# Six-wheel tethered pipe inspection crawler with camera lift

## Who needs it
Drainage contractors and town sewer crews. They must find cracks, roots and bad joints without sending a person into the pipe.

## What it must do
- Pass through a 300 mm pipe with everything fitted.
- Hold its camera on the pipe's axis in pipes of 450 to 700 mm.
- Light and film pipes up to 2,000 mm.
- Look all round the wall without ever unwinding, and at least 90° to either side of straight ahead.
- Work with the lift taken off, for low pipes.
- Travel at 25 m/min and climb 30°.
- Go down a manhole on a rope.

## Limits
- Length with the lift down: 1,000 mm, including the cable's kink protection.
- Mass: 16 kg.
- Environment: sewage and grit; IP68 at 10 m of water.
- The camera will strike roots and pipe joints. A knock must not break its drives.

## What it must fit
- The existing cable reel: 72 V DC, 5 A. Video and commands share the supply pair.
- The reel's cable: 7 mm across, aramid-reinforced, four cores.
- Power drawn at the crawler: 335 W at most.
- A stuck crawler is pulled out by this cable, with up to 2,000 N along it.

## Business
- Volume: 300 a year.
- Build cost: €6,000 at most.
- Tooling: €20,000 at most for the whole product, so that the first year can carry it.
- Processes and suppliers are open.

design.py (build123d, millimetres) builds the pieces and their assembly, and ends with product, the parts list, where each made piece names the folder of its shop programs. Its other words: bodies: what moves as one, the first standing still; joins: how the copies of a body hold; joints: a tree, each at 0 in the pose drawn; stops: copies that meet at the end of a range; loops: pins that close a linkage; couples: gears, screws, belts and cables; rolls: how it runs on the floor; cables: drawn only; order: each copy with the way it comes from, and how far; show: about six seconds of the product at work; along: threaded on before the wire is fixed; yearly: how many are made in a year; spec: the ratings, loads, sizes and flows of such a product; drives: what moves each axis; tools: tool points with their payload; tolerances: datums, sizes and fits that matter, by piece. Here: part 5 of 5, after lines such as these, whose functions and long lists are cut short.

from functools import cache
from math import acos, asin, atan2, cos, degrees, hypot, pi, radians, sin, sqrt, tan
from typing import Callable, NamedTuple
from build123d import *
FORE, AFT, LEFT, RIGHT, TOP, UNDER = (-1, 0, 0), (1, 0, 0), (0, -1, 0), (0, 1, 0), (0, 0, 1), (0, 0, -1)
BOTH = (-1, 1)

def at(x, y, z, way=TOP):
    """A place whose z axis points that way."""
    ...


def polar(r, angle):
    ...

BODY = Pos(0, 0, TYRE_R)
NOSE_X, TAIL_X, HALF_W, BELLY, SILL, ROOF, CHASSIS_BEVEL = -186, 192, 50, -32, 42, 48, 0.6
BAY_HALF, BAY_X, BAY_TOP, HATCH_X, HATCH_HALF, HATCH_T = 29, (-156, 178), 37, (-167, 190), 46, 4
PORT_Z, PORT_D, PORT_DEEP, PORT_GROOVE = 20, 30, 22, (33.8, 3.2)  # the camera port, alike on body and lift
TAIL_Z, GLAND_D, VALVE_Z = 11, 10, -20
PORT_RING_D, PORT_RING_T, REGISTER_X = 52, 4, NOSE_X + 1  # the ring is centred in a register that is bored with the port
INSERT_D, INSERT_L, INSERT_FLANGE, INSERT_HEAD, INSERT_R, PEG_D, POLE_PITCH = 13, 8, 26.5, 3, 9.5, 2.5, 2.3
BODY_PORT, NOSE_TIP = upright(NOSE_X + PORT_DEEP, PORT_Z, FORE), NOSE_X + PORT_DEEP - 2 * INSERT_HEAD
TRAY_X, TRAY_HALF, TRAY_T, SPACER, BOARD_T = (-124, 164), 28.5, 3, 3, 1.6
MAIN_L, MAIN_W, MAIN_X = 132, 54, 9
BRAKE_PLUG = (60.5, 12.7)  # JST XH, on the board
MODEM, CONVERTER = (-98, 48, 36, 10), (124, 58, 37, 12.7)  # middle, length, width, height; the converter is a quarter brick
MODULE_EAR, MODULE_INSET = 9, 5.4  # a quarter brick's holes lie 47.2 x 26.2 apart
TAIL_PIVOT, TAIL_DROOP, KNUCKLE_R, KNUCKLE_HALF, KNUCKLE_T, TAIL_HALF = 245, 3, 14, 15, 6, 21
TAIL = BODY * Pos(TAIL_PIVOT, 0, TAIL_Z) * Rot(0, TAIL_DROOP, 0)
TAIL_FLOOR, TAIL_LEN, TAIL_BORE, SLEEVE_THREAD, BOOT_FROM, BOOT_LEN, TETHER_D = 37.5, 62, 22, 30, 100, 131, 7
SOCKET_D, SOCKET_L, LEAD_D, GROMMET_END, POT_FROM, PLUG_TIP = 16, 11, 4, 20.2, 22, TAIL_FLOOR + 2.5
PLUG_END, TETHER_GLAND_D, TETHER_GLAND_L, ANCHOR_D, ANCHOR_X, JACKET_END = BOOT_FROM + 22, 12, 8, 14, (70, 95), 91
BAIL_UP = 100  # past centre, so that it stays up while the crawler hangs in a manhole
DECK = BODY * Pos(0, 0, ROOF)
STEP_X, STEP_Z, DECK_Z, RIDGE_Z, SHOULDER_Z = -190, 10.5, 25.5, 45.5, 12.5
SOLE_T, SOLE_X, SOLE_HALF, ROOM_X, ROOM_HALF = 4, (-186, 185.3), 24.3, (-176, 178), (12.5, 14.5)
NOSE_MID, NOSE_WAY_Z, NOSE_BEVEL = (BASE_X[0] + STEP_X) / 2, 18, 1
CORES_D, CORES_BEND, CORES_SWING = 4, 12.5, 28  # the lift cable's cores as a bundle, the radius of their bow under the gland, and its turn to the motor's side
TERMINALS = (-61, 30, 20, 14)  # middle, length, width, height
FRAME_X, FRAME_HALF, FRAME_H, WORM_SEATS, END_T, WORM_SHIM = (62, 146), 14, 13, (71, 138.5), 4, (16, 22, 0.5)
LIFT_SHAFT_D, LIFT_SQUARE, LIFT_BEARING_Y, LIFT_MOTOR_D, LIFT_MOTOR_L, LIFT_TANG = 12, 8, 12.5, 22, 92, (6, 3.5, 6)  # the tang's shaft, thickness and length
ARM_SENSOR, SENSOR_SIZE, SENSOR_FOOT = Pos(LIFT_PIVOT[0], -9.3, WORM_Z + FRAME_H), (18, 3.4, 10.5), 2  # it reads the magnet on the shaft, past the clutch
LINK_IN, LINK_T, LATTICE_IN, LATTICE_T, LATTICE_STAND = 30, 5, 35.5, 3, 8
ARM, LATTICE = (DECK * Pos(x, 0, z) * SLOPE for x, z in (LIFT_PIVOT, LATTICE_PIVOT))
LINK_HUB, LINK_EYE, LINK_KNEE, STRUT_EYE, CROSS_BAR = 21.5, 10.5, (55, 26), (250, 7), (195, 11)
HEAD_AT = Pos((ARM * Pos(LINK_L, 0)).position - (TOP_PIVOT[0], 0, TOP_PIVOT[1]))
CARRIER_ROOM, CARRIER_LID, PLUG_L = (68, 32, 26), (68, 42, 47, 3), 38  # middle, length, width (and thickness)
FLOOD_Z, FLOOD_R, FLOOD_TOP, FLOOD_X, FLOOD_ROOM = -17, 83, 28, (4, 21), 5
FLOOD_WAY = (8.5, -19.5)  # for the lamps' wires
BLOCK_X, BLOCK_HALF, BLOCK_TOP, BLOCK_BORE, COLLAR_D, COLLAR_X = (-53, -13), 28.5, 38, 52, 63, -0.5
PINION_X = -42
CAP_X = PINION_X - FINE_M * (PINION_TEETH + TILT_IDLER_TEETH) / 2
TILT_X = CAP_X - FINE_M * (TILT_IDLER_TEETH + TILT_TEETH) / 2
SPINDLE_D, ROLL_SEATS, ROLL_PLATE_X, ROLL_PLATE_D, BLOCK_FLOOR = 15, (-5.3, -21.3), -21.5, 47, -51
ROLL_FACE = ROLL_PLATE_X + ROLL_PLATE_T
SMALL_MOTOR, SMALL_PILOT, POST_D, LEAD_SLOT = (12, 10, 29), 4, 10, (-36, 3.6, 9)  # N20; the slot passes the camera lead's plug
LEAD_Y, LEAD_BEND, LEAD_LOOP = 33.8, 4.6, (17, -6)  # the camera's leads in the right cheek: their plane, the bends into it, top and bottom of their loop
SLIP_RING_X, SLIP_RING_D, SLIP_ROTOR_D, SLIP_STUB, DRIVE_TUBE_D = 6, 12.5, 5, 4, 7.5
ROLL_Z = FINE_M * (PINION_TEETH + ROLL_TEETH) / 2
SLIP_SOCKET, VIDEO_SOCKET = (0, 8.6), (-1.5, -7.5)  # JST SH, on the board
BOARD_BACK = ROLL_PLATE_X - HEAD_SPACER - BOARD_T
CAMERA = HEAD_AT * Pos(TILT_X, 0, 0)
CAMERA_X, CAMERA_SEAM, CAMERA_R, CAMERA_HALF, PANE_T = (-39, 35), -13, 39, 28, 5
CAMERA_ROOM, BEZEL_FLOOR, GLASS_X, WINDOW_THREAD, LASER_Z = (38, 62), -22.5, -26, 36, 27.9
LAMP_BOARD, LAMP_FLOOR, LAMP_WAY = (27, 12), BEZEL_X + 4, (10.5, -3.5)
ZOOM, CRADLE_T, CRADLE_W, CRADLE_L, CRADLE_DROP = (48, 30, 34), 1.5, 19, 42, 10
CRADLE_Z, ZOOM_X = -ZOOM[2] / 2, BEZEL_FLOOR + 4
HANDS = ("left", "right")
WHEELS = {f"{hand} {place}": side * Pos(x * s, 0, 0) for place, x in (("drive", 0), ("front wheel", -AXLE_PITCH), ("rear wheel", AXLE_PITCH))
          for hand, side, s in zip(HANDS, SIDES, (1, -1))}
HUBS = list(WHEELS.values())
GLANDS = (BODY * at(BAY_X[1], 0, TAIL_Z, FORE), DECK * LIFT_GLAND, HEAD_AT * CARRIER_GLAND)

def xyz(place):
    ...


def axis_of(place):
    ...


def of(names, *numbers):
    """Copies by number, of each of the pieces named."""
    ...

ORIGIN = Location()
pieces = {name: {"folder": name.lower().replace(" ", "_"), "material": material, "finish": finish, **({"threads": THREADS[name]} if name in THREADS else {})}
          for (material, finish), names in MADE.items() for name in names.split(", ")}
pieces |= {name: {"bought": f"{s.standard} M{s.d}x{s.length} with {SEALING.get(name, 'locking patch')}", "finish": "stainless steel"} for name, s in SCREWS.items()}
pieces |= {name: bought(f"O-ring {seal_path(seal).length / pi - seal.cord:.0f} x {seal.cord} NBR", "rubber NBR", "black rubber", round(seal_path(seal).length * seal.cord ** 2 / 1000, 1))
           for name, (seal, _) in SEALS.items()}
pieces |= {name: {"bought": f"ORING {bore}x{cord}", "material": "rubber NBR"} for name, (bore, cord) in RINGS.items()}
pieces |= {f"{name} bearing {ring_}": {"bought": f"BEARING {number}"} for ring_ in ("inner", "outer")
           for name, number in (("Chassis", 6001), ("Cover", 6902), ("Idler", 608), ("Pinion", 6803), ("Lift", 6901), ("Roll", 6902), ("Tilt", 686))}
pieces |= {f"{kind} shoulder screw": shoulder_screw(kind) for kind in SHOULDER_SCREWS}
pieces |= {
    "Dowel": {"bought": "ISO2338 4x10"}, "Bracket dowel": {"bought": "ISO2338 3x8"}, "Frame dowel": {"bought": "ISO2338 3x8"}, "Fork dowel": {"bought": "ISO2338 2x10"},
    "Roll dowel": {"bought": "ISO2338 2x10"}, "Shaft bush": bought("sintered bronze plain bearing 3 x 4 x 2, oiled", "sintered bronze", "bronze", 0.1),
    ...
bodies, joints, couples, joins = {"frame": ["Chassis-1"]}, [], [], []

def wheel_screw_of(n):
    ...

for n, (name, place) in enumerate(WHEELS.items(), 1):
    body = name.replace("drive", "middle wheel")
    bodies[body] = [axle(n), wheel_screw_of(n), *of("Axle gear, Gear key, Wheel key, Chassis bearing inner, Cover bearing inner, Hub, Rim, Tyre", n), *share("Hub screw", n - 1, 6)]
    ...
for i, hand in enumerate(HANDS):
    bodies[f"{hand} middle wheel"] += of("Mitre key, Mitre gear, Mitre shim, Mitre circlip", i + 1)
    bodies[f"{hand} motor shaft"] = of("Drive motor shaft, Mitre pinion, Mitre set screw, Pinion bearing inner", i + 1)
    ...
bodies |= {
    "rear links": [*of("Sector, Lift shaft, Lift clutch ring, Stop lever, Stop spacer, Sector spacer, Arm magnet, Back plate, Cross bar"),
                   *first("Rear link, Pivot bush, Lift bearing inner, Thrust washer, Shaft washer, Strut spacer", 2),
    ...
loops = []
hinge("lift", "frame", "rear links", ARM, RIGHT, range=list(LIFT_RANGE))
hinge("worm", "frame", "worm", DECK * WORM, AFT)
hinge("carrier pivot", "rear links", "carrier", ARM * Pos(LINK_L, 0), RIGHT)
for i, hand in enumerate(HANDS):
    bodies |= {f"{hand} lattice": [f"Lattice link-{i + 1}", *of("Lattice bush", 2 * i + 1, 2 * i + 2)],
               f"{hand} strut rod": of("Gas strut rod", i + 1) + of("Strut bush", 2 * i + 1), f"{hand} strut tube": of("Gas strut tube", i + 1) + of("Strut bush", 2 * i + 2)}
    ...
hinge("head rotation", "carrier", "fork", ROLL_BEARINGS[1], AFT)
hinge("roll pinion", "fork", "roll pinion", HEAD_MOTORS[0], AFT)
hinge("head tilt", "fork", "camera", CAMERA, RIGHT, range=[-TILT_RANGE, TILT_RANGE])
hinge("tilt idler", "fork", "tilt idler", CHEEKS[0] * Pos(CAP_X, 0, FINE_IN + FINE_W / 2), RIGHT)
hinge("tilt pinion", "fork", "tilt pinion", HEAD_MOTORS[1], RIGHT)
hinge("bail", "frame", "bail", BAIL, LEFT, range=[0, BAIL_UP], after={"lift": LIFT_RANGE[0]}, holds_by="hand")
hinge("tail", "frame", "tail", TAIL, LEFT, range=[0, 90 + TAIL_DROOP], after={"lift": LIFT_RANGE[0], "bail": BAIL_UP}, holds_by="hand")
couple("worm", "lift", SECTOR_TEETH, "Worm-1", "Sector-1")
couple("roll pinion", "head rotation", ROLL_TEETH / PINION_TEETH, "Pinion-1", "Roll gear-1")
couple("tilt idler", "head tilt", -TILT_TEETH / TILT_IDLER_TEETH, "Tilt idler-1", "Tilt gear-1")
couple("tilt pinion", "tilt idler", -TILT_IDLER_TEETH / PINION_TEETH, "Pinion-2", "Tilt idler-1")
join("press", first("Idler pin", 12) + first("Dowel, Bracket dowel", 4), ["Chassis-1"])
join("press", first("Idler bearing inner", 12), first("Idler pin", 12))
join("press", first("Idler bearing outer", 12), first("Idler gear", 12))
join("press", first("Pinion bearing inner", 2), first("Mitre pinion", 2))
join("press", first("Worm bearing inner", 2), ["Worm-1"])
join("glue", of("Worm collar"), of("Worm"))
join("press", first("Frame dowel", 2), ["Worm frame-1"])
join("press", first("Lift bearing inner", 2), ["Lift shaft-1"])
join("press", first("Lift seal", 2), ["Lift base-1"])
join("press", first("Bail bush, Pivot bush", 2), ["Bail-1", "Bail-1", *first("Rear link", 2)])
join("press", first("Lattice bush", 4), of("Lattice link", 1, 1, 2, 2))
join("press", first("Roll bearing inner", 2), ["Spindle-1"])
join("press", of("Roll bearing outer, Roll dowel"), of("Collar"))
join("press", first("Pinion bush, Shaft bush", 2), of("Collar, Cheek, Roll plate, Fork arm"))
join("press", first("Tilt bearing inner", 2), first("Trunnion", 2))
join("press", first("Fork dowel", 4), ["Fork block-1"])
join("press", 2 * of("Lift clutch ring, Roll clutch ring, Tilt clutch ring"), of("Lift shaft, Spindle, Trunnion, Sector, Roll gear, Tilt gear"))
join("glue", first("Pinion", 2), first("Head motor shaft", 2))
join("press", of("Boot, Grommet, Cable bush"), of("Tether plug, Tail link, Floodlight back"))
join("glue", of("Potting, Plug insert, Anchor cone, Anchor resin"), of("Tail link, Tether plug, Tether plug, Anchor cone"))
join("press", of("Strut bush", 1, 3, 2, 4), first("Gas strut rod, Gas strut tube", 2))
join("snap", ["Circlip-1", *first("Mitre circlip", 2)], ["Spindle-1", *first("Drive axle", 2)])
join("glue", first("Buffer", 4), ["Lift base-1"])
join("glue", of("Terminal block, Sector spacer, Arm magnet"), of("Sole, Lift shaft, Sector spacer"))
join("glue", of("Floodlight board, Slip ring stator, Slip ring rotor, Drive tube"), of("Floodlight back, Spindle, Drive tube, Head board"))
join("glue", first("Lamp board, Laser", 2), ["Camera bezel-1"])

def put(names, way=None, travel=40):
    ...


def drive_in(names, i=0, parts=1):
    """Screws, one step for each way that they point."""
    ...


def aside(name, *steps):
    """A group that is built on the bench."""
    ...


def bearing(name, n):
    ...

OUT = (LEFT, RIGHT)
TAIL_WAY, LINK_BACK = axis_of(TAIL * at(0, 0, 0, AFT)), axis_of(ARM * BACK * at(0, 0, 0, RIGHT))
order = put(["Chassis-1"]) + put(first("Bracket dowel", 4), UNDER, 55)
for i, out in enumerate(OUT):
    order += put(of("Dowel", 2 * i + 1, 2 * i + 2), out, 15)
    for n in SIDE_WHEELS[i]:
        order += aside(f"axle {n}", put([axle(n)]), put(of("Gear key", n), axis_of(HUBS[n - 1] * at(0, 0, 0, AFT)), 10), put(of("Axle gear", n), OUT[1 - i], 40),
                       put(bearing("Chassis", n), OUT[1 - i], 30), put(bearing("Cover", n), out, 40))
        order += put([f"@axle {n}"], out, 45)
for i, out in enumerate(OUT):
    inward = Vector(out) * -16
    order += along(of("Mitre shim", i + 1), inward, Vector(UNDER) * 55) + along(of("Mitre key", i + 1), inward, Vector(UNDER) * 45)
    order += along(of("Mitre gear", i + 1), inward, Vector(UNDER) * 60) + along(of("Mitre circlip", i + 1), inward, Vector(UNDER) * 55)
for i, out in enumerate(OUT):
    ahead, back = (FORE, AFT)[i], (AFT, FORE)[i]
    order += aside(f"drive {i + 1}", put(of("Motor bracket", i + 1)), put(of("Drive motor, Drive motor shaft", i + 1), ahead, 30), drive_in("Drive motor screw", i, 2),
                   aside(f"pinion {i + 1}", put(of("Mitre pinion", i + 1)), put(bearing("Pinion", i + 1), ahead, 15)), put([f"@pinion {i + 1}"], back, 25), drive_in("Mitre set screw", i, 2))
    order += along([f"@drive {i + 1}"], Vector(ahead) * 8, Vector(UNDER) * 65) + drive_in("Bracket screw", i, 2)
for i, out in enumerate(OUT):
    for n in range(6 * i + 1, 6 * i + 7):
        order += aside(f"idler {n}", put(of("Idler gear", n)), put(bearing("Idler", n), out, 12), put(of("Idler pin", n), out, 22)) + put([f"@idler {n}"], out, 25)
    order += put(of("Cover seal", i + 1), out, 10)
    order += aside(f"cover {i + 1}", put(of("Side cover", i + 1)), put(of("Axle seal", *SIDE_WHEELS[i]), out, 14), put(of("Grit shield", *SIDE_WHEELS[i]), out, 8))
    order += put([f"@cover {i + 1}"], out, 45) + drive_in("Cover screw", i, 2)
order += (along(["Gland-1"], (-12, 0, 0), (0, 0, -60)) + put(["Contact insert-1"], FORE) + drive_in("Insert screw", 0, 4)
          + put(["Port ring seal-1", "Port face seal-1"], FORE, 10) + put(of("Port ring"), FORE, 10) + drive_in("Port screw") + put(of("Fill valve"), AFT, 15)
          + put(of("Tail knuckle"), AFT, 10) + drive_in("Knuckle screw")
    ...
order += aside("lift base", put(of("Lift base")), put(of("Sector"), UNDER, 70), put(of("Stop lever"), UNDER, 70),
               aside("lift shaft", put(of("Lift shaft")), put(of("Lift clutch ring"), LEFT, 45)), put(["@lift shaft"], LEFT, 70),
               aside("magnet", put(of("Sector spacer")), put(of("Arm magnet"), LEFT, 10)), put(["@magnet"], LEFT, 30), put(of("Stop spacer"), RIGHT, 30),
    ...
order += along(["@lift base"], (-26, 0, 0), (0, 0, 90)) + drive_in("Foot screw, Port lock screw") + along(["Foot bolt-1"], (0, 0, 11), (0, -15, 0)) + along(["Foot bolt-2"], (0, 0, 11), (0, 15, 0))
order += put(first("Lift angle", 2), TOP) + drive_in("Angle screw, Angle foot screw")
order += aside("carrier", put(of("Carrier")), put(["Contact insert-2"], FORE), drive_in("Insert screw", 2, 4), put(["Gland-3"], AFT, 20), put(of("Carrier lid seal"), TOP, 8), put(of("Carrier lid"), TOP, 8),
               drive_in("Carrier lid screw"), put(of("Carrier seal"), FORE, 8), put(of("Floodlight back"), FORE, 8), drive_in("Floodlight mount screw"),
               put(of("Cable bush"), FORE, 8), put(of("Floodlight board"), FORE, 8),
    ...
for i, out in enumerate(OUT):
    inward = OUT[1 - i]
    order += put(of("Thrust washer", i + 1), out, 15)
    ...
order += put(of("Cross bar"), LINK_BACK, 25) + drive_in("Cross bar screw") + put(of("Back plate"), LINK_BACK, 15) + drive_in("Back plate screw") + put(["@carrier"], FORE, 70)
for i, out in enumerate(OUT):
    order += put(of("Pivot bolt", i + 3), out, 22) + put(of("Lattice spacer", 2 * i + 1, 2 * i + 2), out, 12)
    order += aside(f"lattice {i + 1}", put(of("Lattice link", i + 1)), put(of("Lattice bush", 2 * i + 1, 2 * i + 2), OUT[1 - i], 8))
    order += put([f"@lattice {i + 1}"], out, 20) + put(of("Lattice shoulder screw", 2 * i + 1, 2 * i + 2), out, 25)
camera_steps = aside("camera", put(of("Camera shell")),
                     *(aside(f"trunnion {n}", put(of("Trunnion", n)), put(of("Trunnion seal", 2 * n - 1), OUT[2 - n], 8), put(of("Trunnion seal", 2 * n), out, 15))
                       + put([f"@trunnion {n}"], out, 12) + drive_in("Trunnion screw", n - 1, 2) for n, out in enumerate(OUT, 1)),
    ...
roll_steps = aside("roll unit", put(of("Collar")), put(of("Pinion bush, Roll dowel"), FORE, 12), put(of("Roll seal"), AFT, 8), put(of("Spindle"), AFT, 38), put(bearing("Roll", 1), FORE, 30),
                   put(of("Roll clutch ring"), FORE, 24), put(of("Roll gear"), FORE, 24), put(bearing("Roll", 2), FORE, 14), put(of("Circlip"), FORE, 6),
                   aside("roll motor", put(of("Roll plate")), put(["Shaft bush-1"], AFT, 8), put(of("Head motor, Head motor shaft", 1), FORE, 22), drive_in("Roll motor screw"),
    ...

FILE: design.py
order += aside("head", put(of("Fork block")), *(put(of("Fork dowel", 2 * n - 1, 2 * n), out, 10) for n, out in enumerate(OUT, 1)), camera_steps,
               aside("left arm", put(["Fork arm-1"]), put(["Shaft bush-2"], LEFT, 8), put(of("Head motor, Head motor shaft", 2), RIGHT, 15), drive_in("Tilt motor screw"),
                     put(["Pinion-2"], LEFT, 10)),
               put(["Arm seal-1"], LEFT, 8), put(["@left arm"], LEFT), put(["@camera"], RIGHT, 80), put(["Arm seal-2"], RIGHT, 8), put(["Fork arm-2"], RIGHT, 18),
               put(of("Tilt clutch ring"), LEFT, 14), put(of("Tilt gear"), LEFT, 14), put(of("Tilt idler"), LEFT, 14),
               *(put(bearing("Tilt", n), out, 14) + aside(f"cheek {n}", put(of("Cheek", n)), put(of("Cheek seal", n) + ["Pinion bush-2"] * (out == LEFT), OUT[2 - n], 10),
                                                          put(of("Cheek cap, Head valve", n), out, 10), drive_in("Cap screw", n - 1, 2))
                 + put([f"@cheek {n}"], out, 15) + drive_in("Cheek screw, Cheek nose screw", n - 1, 2) for n, out in enumerate(OUT, 1)),
               roll_steps, put(["@roll unit"], AFT, 45), drive_in("Collar screw"))
order += put(["@head"], FORE, 50) + drive_in("Lock screw")
for n, place in enumerate(HUBS, 1):
    out = OUT[1 - n % 2]
    order += put(of("Wheel key", n), axis_of(place * at(0, 0, 0, AFT)), 10)
    order += aside(f"wheel {n}", put(of("Rim", n)), put(of("Tyre", n), out, 40), put(of("Hub", n), out, 45), drive_in("Hub screw", n - 1, 6))
    order += put([f"@wheel {n}"], out, 25) + put([wheel_screw_of(n)], out, 35)
# Boot, sleeve, gland and plug are threaded on the tether first. The anchor is cast and the insert soldered in the open; then the plug is drawn over both.
order += aside("plug", put(of("Tether plug")), put(of("Plug seal"), Vector(TAIL_WAY) * -1, 10),
               aside("anchor", put(of("Anchor cone")), [{"put": of("Anchor resin"), "in_place": "poured"}]), put(["@anchor"], Vector(TAIL_WAY) * -1, 60),
               put(of("Plug insert"), Vector(TAIL_WAY) * -1, 20), put(of("Tether gland"), TAIL_WAY, 15),
               put(of("Plug sleeve"), TAIL_WAY, 95), put(of("Boot"), TAIL_WAY, 50)) + put(["@plug"], TAIL_WAY, 35)


def cable(d, finish, *runs):
    """runs: (body, frame, points); a point may name the way that the cable runs there."""
    stations = [(body, frame, p) for body, frame, *points in runs for p in points]
    spots = [(frame * Pos(*p[:3])).position for _, frame, p in stations]
    legs = [(b - a).normalized() for a, b in zip(spots, spots[1:])]
    through = []
    for i, (body, frame, p) in enumerate(stations):
        way = (frame * Pos(*p[3])).position - frame.position if p[3:] else legs[max(i - 1, 0)] + legs[min(i, len(legs) - 1)]
        through.append([body, [round(v, 2) for v in spots[i]], [round(v, 4) for v in way.normalized()]])
    return {"d": d, "finish": f"{finish} rubber", "through": through}


FLOOR = TETHER_D / 2
PLUG_BACK = NOSE_TIP - INSERT_L
LIFT_JACKET_END = GLANDS[1] * Pos(0, 0, -7)
CORES_BOW = LIFT_JACKET_END * Rot(0, 0, -CORES_SWING) * Pos(-CORES_BEND, 0, 0) * Rot(-90, 0, 0)  # about the bow's centre
MODEM_ENDS, CONVERTER_END = [MODEM[0] + s * (MODEM[1] / 2 - MODULE_EAR) for s in BOTH], CONVERTER[0] - CONVERTER[1] / 2 + MODULE_EAR


def to_camera(z):
    """Through the right cheek, in an S-shaped loop that has slack for the whole tilt, and through the trunnion; z: beside the other lead."""
    x, y, (top, bottom) = LEAD_SLOT[0], LEAD_Y - LEAD_BEND, LEAD_LOOP
    # A bead of silicone holds the leads off the edges of the arm's slot and the trunnion's hole; it is not drawn
    return (("fork", HEAD_AT, (x, 23, z, RIGHT), (x, y, z, RIGHT), (x - LEAD_BEND, LEAD_Y, z, FORE), (CAP_X, LEAD_Y, top + z, FORE), (CAP_X - 12 - z, LEAD_Y, 2, UNDER),
             (TILT_X + 18, LEAD_Y, bottom + z, FORE)),
            ("camera", CAMERA, (LEAD_BEND, LEAD_Y, z, FORE), (0, y, z, LEFT), (0, ZOOM[1] / 2, z, LEFT)))


# Supply rails
#   72 V, 5 A (360 W; the crawler takes 240 W at rated load and 335 W at its peaks): from the reel, which makes up the tether's drop, by the tether and the tail lead to the
#       converter; the modem takes video and commands from the same pair. The reel's stop button cuts it. So do its insulation monitor, which watches the bonding core
#       that ends under a ledge screw, and its pilot loop, which closes through that core only while the plug is home: a free plug is dead.
#   24 V, 16.7 A: from the converter to the main board, where a chopper switches the brake resistor on above 26 V.
#       Left and right drive (3.7 A, 5.3 A peak): two BTN8982 half bridges each, by the motor leads, which also carry the encoders.
#       Lift (0.4 A, held to 1.25 A, which is 2.9 N m at the worm and 36 at the sector): a DRV8871, by the port lead, the nose lead and the terminal block, as are
#       its encoder and the arm sensor. Its clutch ring lets 25 N m through to the arm.
#       Floodlight (0.35 A, behind a 0.75 A PTC fuse): two AL8860 on its board, by the lift cable; the main board dims it by the yellow wire.
#   12 V, 2 A: from the main board to the modem and, behind a 1.5 A PTC fuse, the rear camera and, by the lift cable and the slip ring, the head board.
#       Head rotation and head tilt (0.25 A, held to 0.42 A, which is 0.25 N m at the gearboxes): a DRV8848, by their leads, with their encoders. Their clutch rings slip at
#       1.1 and 1.4 N m. Zoom camera, lamp boards, lasers and window: by the camera lead.
#   3.3 V, 0.1 A: from a regulator on the main board (a PTC fuse guards the port's pole) and a step-down converter on the head board, for controllers, CAN, encoders, arm sensor and lasers.
# Video: the green leads take it from the zoom camera to the head board's socket and from the port to the modem; between them it runs in slip ring, lift cable and nose lead.
# The port's 19 poles: 24 V, 12 V, 3.3 V, ground, lift motor 2, its encoder, arm sensor, CAN 2, dimming, front video 4, rear video 4.
# Air: body and head are filled to 0.5 bar, and an MS5837 on each board watches for leaks. Lift base and carrier share their air through the vents of the contact inserts.
# Zero: at a quarter of its voltage the camera's rim runs onto the fork block; the rotation is read from the tilt sensors of head and body. The arm sensor reads the lift
#   absolutely. If it and the motor's encoder part by over 2 degrees, the ring has slipped: the lift runs onto the stop that the arm slipped toward, and on until they agree.
cables = [
    cable(TETHER_D, "#ff7a1a", ("tail", TAIL, (JACKET_END, 0, 0, AFT), (BOOT_FROM + BOOT_LEN, 0, 0, AFT)),
          ("frame", ORIGIN, (508, 30, 60), (520, 100, 40), (519, 170, 20), (503, 218, 9), (470, 212, FLOOR), (410, 99, FLOOR), (341, 2, FLOOR), (236, -149, FLOOR),
           (172, -249, FLOOR), (141, -318, FLOOR), (143, -376, FLOOR), (189, -406, FLOOR), (240, -420, FLOOR))),
    cable(LEAD_D, "grey", ("tail", TAIL, (PLUG_TIP + SOCKET_L + 6, 0, 0, AFT), (ANCHOR_X[0] - 6.5, 0, 0.5, AFT), (ANCHOR_X[0], 0, 0, AFT), (JACKET_END, 0, 0, AFT))),
    cable(LEAD_D, "black", ("tail", TAIL, (TAIL_FLOOR - 8, 0, 0, FORE), (KNUCKLE_R, 0, 0, FORE)),
          ("frame", BODY, (TAIL_PIVOT - 14, 0, TAIL_Z, FORE), (BAY_X[1] - 17, 0, TAIL_Z, FORE), (148.5, 12, 15.5, (-1, 8, 2)), (135, 24.5, 17.5, FORE), (96, 23, 17.5, FORE), (83, 17, 27), (95, 9, 35.5, AFT),
           (CONVERTER_END, 9, 35.5, AFT))),
    cable(1.2, "#9acd32", ("frame", BODY, (CONVERTER_END, 15, 34, FORE), (99, 19, 34, RIGHT), (104, 23, 34, AFT), (148, 23, 32, AFT), (157, 20.5, 28))),
    cable(2, "white", ("frame", BODY, (118, -24, 20.5, FORE), (94, -22, 20.5, FORE), (86, -21, 28, TOP), (83, -14, 39, RIGHT), (80, 4, 39.5, RIGHT), (75, 11.5, 42.5),
                       (MAIN_X + BRAKE_PLUG[0], BRAKE_PLUG[1], 37.5, UNDER))),
    cable(3.5, "red", ("frame", BODY, (CONVERTER_END, -5, 34, FORE), (74, 2, 34, FORE))),
    cable(2, "blue", ("frame", BODY, (CONVERTER_END, 0, 37, FORE), (76, 0, 43, FORE), (-55, 0, 43, FORE), (MODEM_ENDS[1], 0, 34, FORE))),
    cable(2, "blue", ("frame", BODY, (MODEM_ENDS[1], -3.5, 33, AFT), (-58, -3.5, 40.5, AFT), (-46, -4.2, 41, AFT), (-38, -4.2, 33, UNDER))),
    cable(3.5, "black", ("frame", BODY, (-138, 9.4, 13.4, (2, 1, 0)), (-110, 22, 13, AFT), (-82, 22, 13, AFT), (-69, 17, 24), (-56, 11, 34.5, AFT))),
    cable(3.5, "black", ("frame", BODY, (138, -11.5, 11, (-2, -1, 0)), (115, -22, 12, FORE), (100, -20, 13, FORE), (87, -15, 24), (74, -11, 34.5, FORE))),
    cable(3.5, "grey", ("frame", BODY, (-56, -7.5, 34.5, FORE), (-68, -15, 26), (-80, -23, 19, FORE), (-122, -23, 19, FORE), (-139, -12, 22), (BAY_X[0], 0, PORT_Z, FORE))),
    cable(2.5, "green", ("frame", BODY, (BAY_X[0], 0, PORT_Z + 4, AFT), (-130, 0, 27.4), (-121, 0, 30.4), (MODEM_ENDS[0], 0, 32, AFT))),
    cable(1.2, "yellow", ("frame", BODY, (-6, -14, 35, TOP), (-12, -17, 41, FORE), (-56, -17, 41, FORE), (-64, -19, 33), (-69, -21, 24), (-82, -26.5, 18, FORE), (-122, -26.5, 18, FORE),
                          (-141, -14, 19), (BAY_X[0], -4, PORT_Z - 2, FORE))),
    cable(4, "grey", ("frame", DECK, (PLUG_BACK, 0, PORT_Z - ROOF, FORE), (NOSE_MID + 11, 0, PORT_Z - ROOF, FORE), (NOSE_MID - 1, 0, PORT_Z - ROOF + 12, TOP),
                        (NOSE_MID - 1, 0, NOSE_WAY_Z - 12, TOP), (NOSE_MID + 11, 0, NOSE_WAY_Z, AFT), (ROOM_X[0] + 5, 0, NOSE_WAY_Z, AFT), (-76, 0, 12, AFT))),
    cable(3, "black", ("frame", DECK, (-46, 0, 12, AFT), (FRAME_X[0] - END_T - LIFT_MOTOR_L, 0, 15, AFT))),
    cable(1.6, "white", ("frame", DECK * ARM_SENSOR, (-SENSOR_SIZE[0] / 4, 0, 6, FORE), (-17, 0, 3, FORE)),
          ("frame", DECK, (80, -4, 33, FORE), (56, -7, 33, FORE), (-28, -7, 31, FORE), (-50, -6, 18, UNDER))),
    cable(2, "grey", ("frame", DECK, (-46, -5, 7, AFT), (-26, -4, 3.7, AFT), (154, -4, 3.7, AFT), (168, 0, 19, TOP))),
    cable(5, "black", ("frame", LIFT_JACKET_END, (0, 0, 0, TOP)), ("frame", GLANDS[1], (0, 0, 18, TOP)), ("rear links", ARM, (135, 0, 0), (CROSS_BAR[0], 3.5, 0, AFT)),
          ("carrier", GLANDS[2], (0, 0, 18, UNDER), (0, 0, -7, UNDER)), ("carrier", HEAD_AT, (52, 0, 0, FORE))),
    cable(2, "red", ("carrier", HEAD_AT, (52, 3, -5, AFT), (61, 6, -12), (53, *FLOOD_WAY, FORE), (FLOOD_X[1], *FLOOD_WAY, FORE), (14.5, FLOOD_WAY[0], -27, UNDER),
                     (FLOOD_X[1] - BOARD_T, FLOOD_WAY[0], -34, AFT))),
    cable(4, "grey", ("carrier", HEAD_AT, (PLUG_L - 8, 0, 0, FORE), (SLIP_RING_X + 18, 0, 0, FORE))),
    cable(1.6, "grey", ("fork", HEAD_AT, (SLIP_RING_X - SLIP_STUB, 0, 0, FORE), (BOARD_BACK + 2, 0.8, 0, FORE), (BOARD_BACK - 1, 1.5, 0, FORE),
                        (BOARD_BACK - 5.3, 1.5, SLIP_SOCKET[1] / 2, TOP), (BOARD_BACK, *SLIP_SOCKET, AFT))),
    cable(1.5, "black", ("fork", HEAD_AT, (BOARD_BACK, 12, 2, FORE), (-43, 10, 7), (-48, 3, ROLL_Z - SMALL_MOTOR[1] / 2, TOP))),
    cable(1.5, "black", ("fork", HEAD_AT, (BOARD_BACK, 12, -14, FORE), (-43, 10, -8), (PINION_X, SMALL_MOTOR[2] - BLOCK_HALF, -2, LEFT))),
    cable(1.5, "blue", ("fork", HEAD_AT, (BOARD_BACK, 11, -6, FORE), (-38, 16, -3)), *to_camera(-0.65)),
    cable(1.2, "green", ("fork", HEAD_AT, (BOARD_BACK, -VIDEO_SOCKET[0], VIDEO_SOCKET[1], FORE), (-38, 6, -4), (LEAD_SLOT[0], 16, 0.2)), *to_camera(0.75)),
    # The wires for window, lamps and lasers come with the camera lead; they are drawn from the zoom block on
    cable(0.4, "orange", ("camera", CAMERA, (ZOOM_X, 0, 14, FORE), (BEZEL_FLOOR, 0, 12.5, FORE), (GLASS_X, 0, 12.5, FORE))),
    *(cable(1.2, "red", ("camera", CAMERA * Rot(a, 0, 0), (-12, -10.5, -CRADLE_Z, TOP), (-18, -10.5, LASER_Z + LAMP_WAY[1], FORE), (LAMP_FLOOR, -10.5, LASER_Z + LAMP_WAY[1], FORE))) for a in (0, 180)),
    *(cable(1.2, "red", ("camera", CAMERA * Rot(a, 0, 0), (-6, 11.5, -CRADLE_Z, TOP), (-10, 6, 24.5), (-19, 0, LASER_Z, FORE), (BEZEL_FLOOR, 0, LASER_Z, FORE))) for a in (0, 180)),
    # The lift cable's jacket ends with the base's gland. Its cores go on in one bow down beside the lift motor, and along it to the terminal block
    cable(CORES_D, "grey", ("frame", CORES_BOW, *((*polar(CORES_BEND, a), 0, (*polar(1, a + 90), 0)) for a in range(0, 121, 30))),
          ("frame", DECK, (40, 10, 29.5, FORE), (TERMINALS[0] + CORES_BEND, 4, SOLE_T + TERMINALS[3] + CORES_BEND, FORE), (TERMINALS[0], 4, SOLE_T + TERMINALS[3], UNDER)))]

product = {
    "name": "Pipe inspection crawler with pan-and-tilt camera",
    "yearly": 300,
    "pieces": pieces, "bodies": bodies, "joins": joins, "joints": joints, "loops": loops, "couples": couples,
    "stops": [{"joint": "bail", "at": 0, "between": ["Bail-1", "Side cover-1"]}, {"joint": "bail", "at": BAIL_UP, "between": ["Bail-1", "Side cover-1"]},
              {"joint": "tail", "at": 0, "between": ["Tail link-1", "Tail knuckle-1"]}, {"joint": "tail", "at": 90 + TAIL_DROOP, "between": ["Tail link-1", "Tail knuckle-1"]}],
    "drives": [*({"joint": f"{hand} drive", "by": of("Drive motor, Drive motor shaft", n), "rated": 6.5, "peak": 10, "speed": 450} for n, hand in enumerate(HANDS, 1)),
               {"joint": "lift", "by": of("Lift motor, Lift motor shaft"), "rated": 14, "peak": 25, "speed": 5},
               {"joint": "head rotation", "by": of("Head motor, Head motor shaft", 1), "rated": 0.7, "peak": 1.1, "speed": 30},
               {"joint": "head tilt", "by": of("Head motor, Head motor shaft", 2), "rated": 0.9, "peak": 1.4, "speed": 30}],
    "tools": [{"on": "Camera bezel-1", "at": xyz(CAMERA * Pos(CAMERA_X[0], 0, 0)), "payload_kg": 0}],
    "rolls": {"along": list(FORE), "wheels": [[name, f"Tyre-{n}"] for n, name in enumerate(WHEELS, 1)]},
    "cables": cables, "order": order,
    "tolerances": {"Lift shaft": {"general": "ISO 2768-mK", "features": [{"at": [*polar(LIFT_SQUARE / 2 - 0.02, a), s * (LINK_IN + 2)], "place": 0.015} for s in BOTH for a in range(0, 360, 90)]},
                   "Collar": {"general": "ISO 2768-mK", "features": [{"at": [ROLL_FACE - 2, 0, -ROLL_PLATE_D / 2], "size": "H7"}]},
                   "Roll plate": {"general": "ISO 2768-mK", "features": [{"at": [ROLL_FACE - 2, 0, 0.01 - ROLL_PLATE_D / 2], "size": "js6"}]},
                   # From the port ring's groove (0.01) over its register (0.03 of play, 0.03 of place), sill, lid and sole (0.02 each), base and nose block (0.03 each)
                   # to the spigot: 0.19 at worst, of the 0.55 by which the port's O-ring is squeezed and the 0.3 by which the neck clears the bore
                   "Chassis": {"general": "ISO 2768-mK", "datums": [[NOSE_X + 5, 0, ROOF], [NOSE_X, 40, PORT_Z]],
                               "features": [{"at": [NOSE_X + 10, 0, PORT_Z], "size": "H7", "position": 0.06}, {"at": [NOSE_X + 0.5, PORT_RING_D / 2, PORT_Z], "size": "H7", "position": 0.06},
                                            {"at": [0, 42, SILL], "place": 0.02}]},
                   "Port ring": {"general": "ISO 2768-mK", "datums": [[PORT_RING_D / 2 - 0.01, 0, 2], [22, 0, 0]],
                                 "features": [{"at": [PORT_RING_D / 2 - 0.01, 0, 2], "size": "js6"}, {"at": [PORT_GROOVE[0] / 2, 0, 2], "size": "H8", "position": 0.02}]},
                   "Lid": {"general": "ISO 2768-mK", "datums": [[0, 42, SILL]], "features": [{"at": [0, 0, ROOF], "place": 0.02}]},
                   "Sole": {"general": "ISO 2768-mK", "datums": [[0, 0, 0]], "features": [{"at": [0, 22, SOLE_T], "place": 0.02}]},
                   "Lift base": {"general": "ISO 2768-mK", "datums": [[0, 22, SOLE_T]], "features": [{"at": [NOSE_MID, 14, STEP_Z], "place": 0.03}]},
                   "Nose block": {"general": "ISO 2768-mK", "datums": [[NOSE_MID, 14, STEP_Z]], "features": [{"at": [NOSE_X - 2, PORT_D / 2 - 0.05, PORT_Z - ROOF], "position": 0.06}]}},
    "show": [{"light": True, "seconds": 0.3}, {"move": {"roll": 220, "lift": -35}, "seconds": 1.7}, {"move": {"head tilt": 80}, "seconds": 0.8},
             {"move": {"head rotation": 360}, "seconds": 1.8, "steady": True}, {"move": {"head tilt": 0, "lift": 0, "roll": 0}, "seconds": 1.7}],
    "spec": {"grams": 16000, "volts": 72, "watts": 335, "ip": 68, "depth_m": 10, "loads": [{"on": "Tether plug-1", "newtons": 2000, "way": TAIL_WAY}]}}
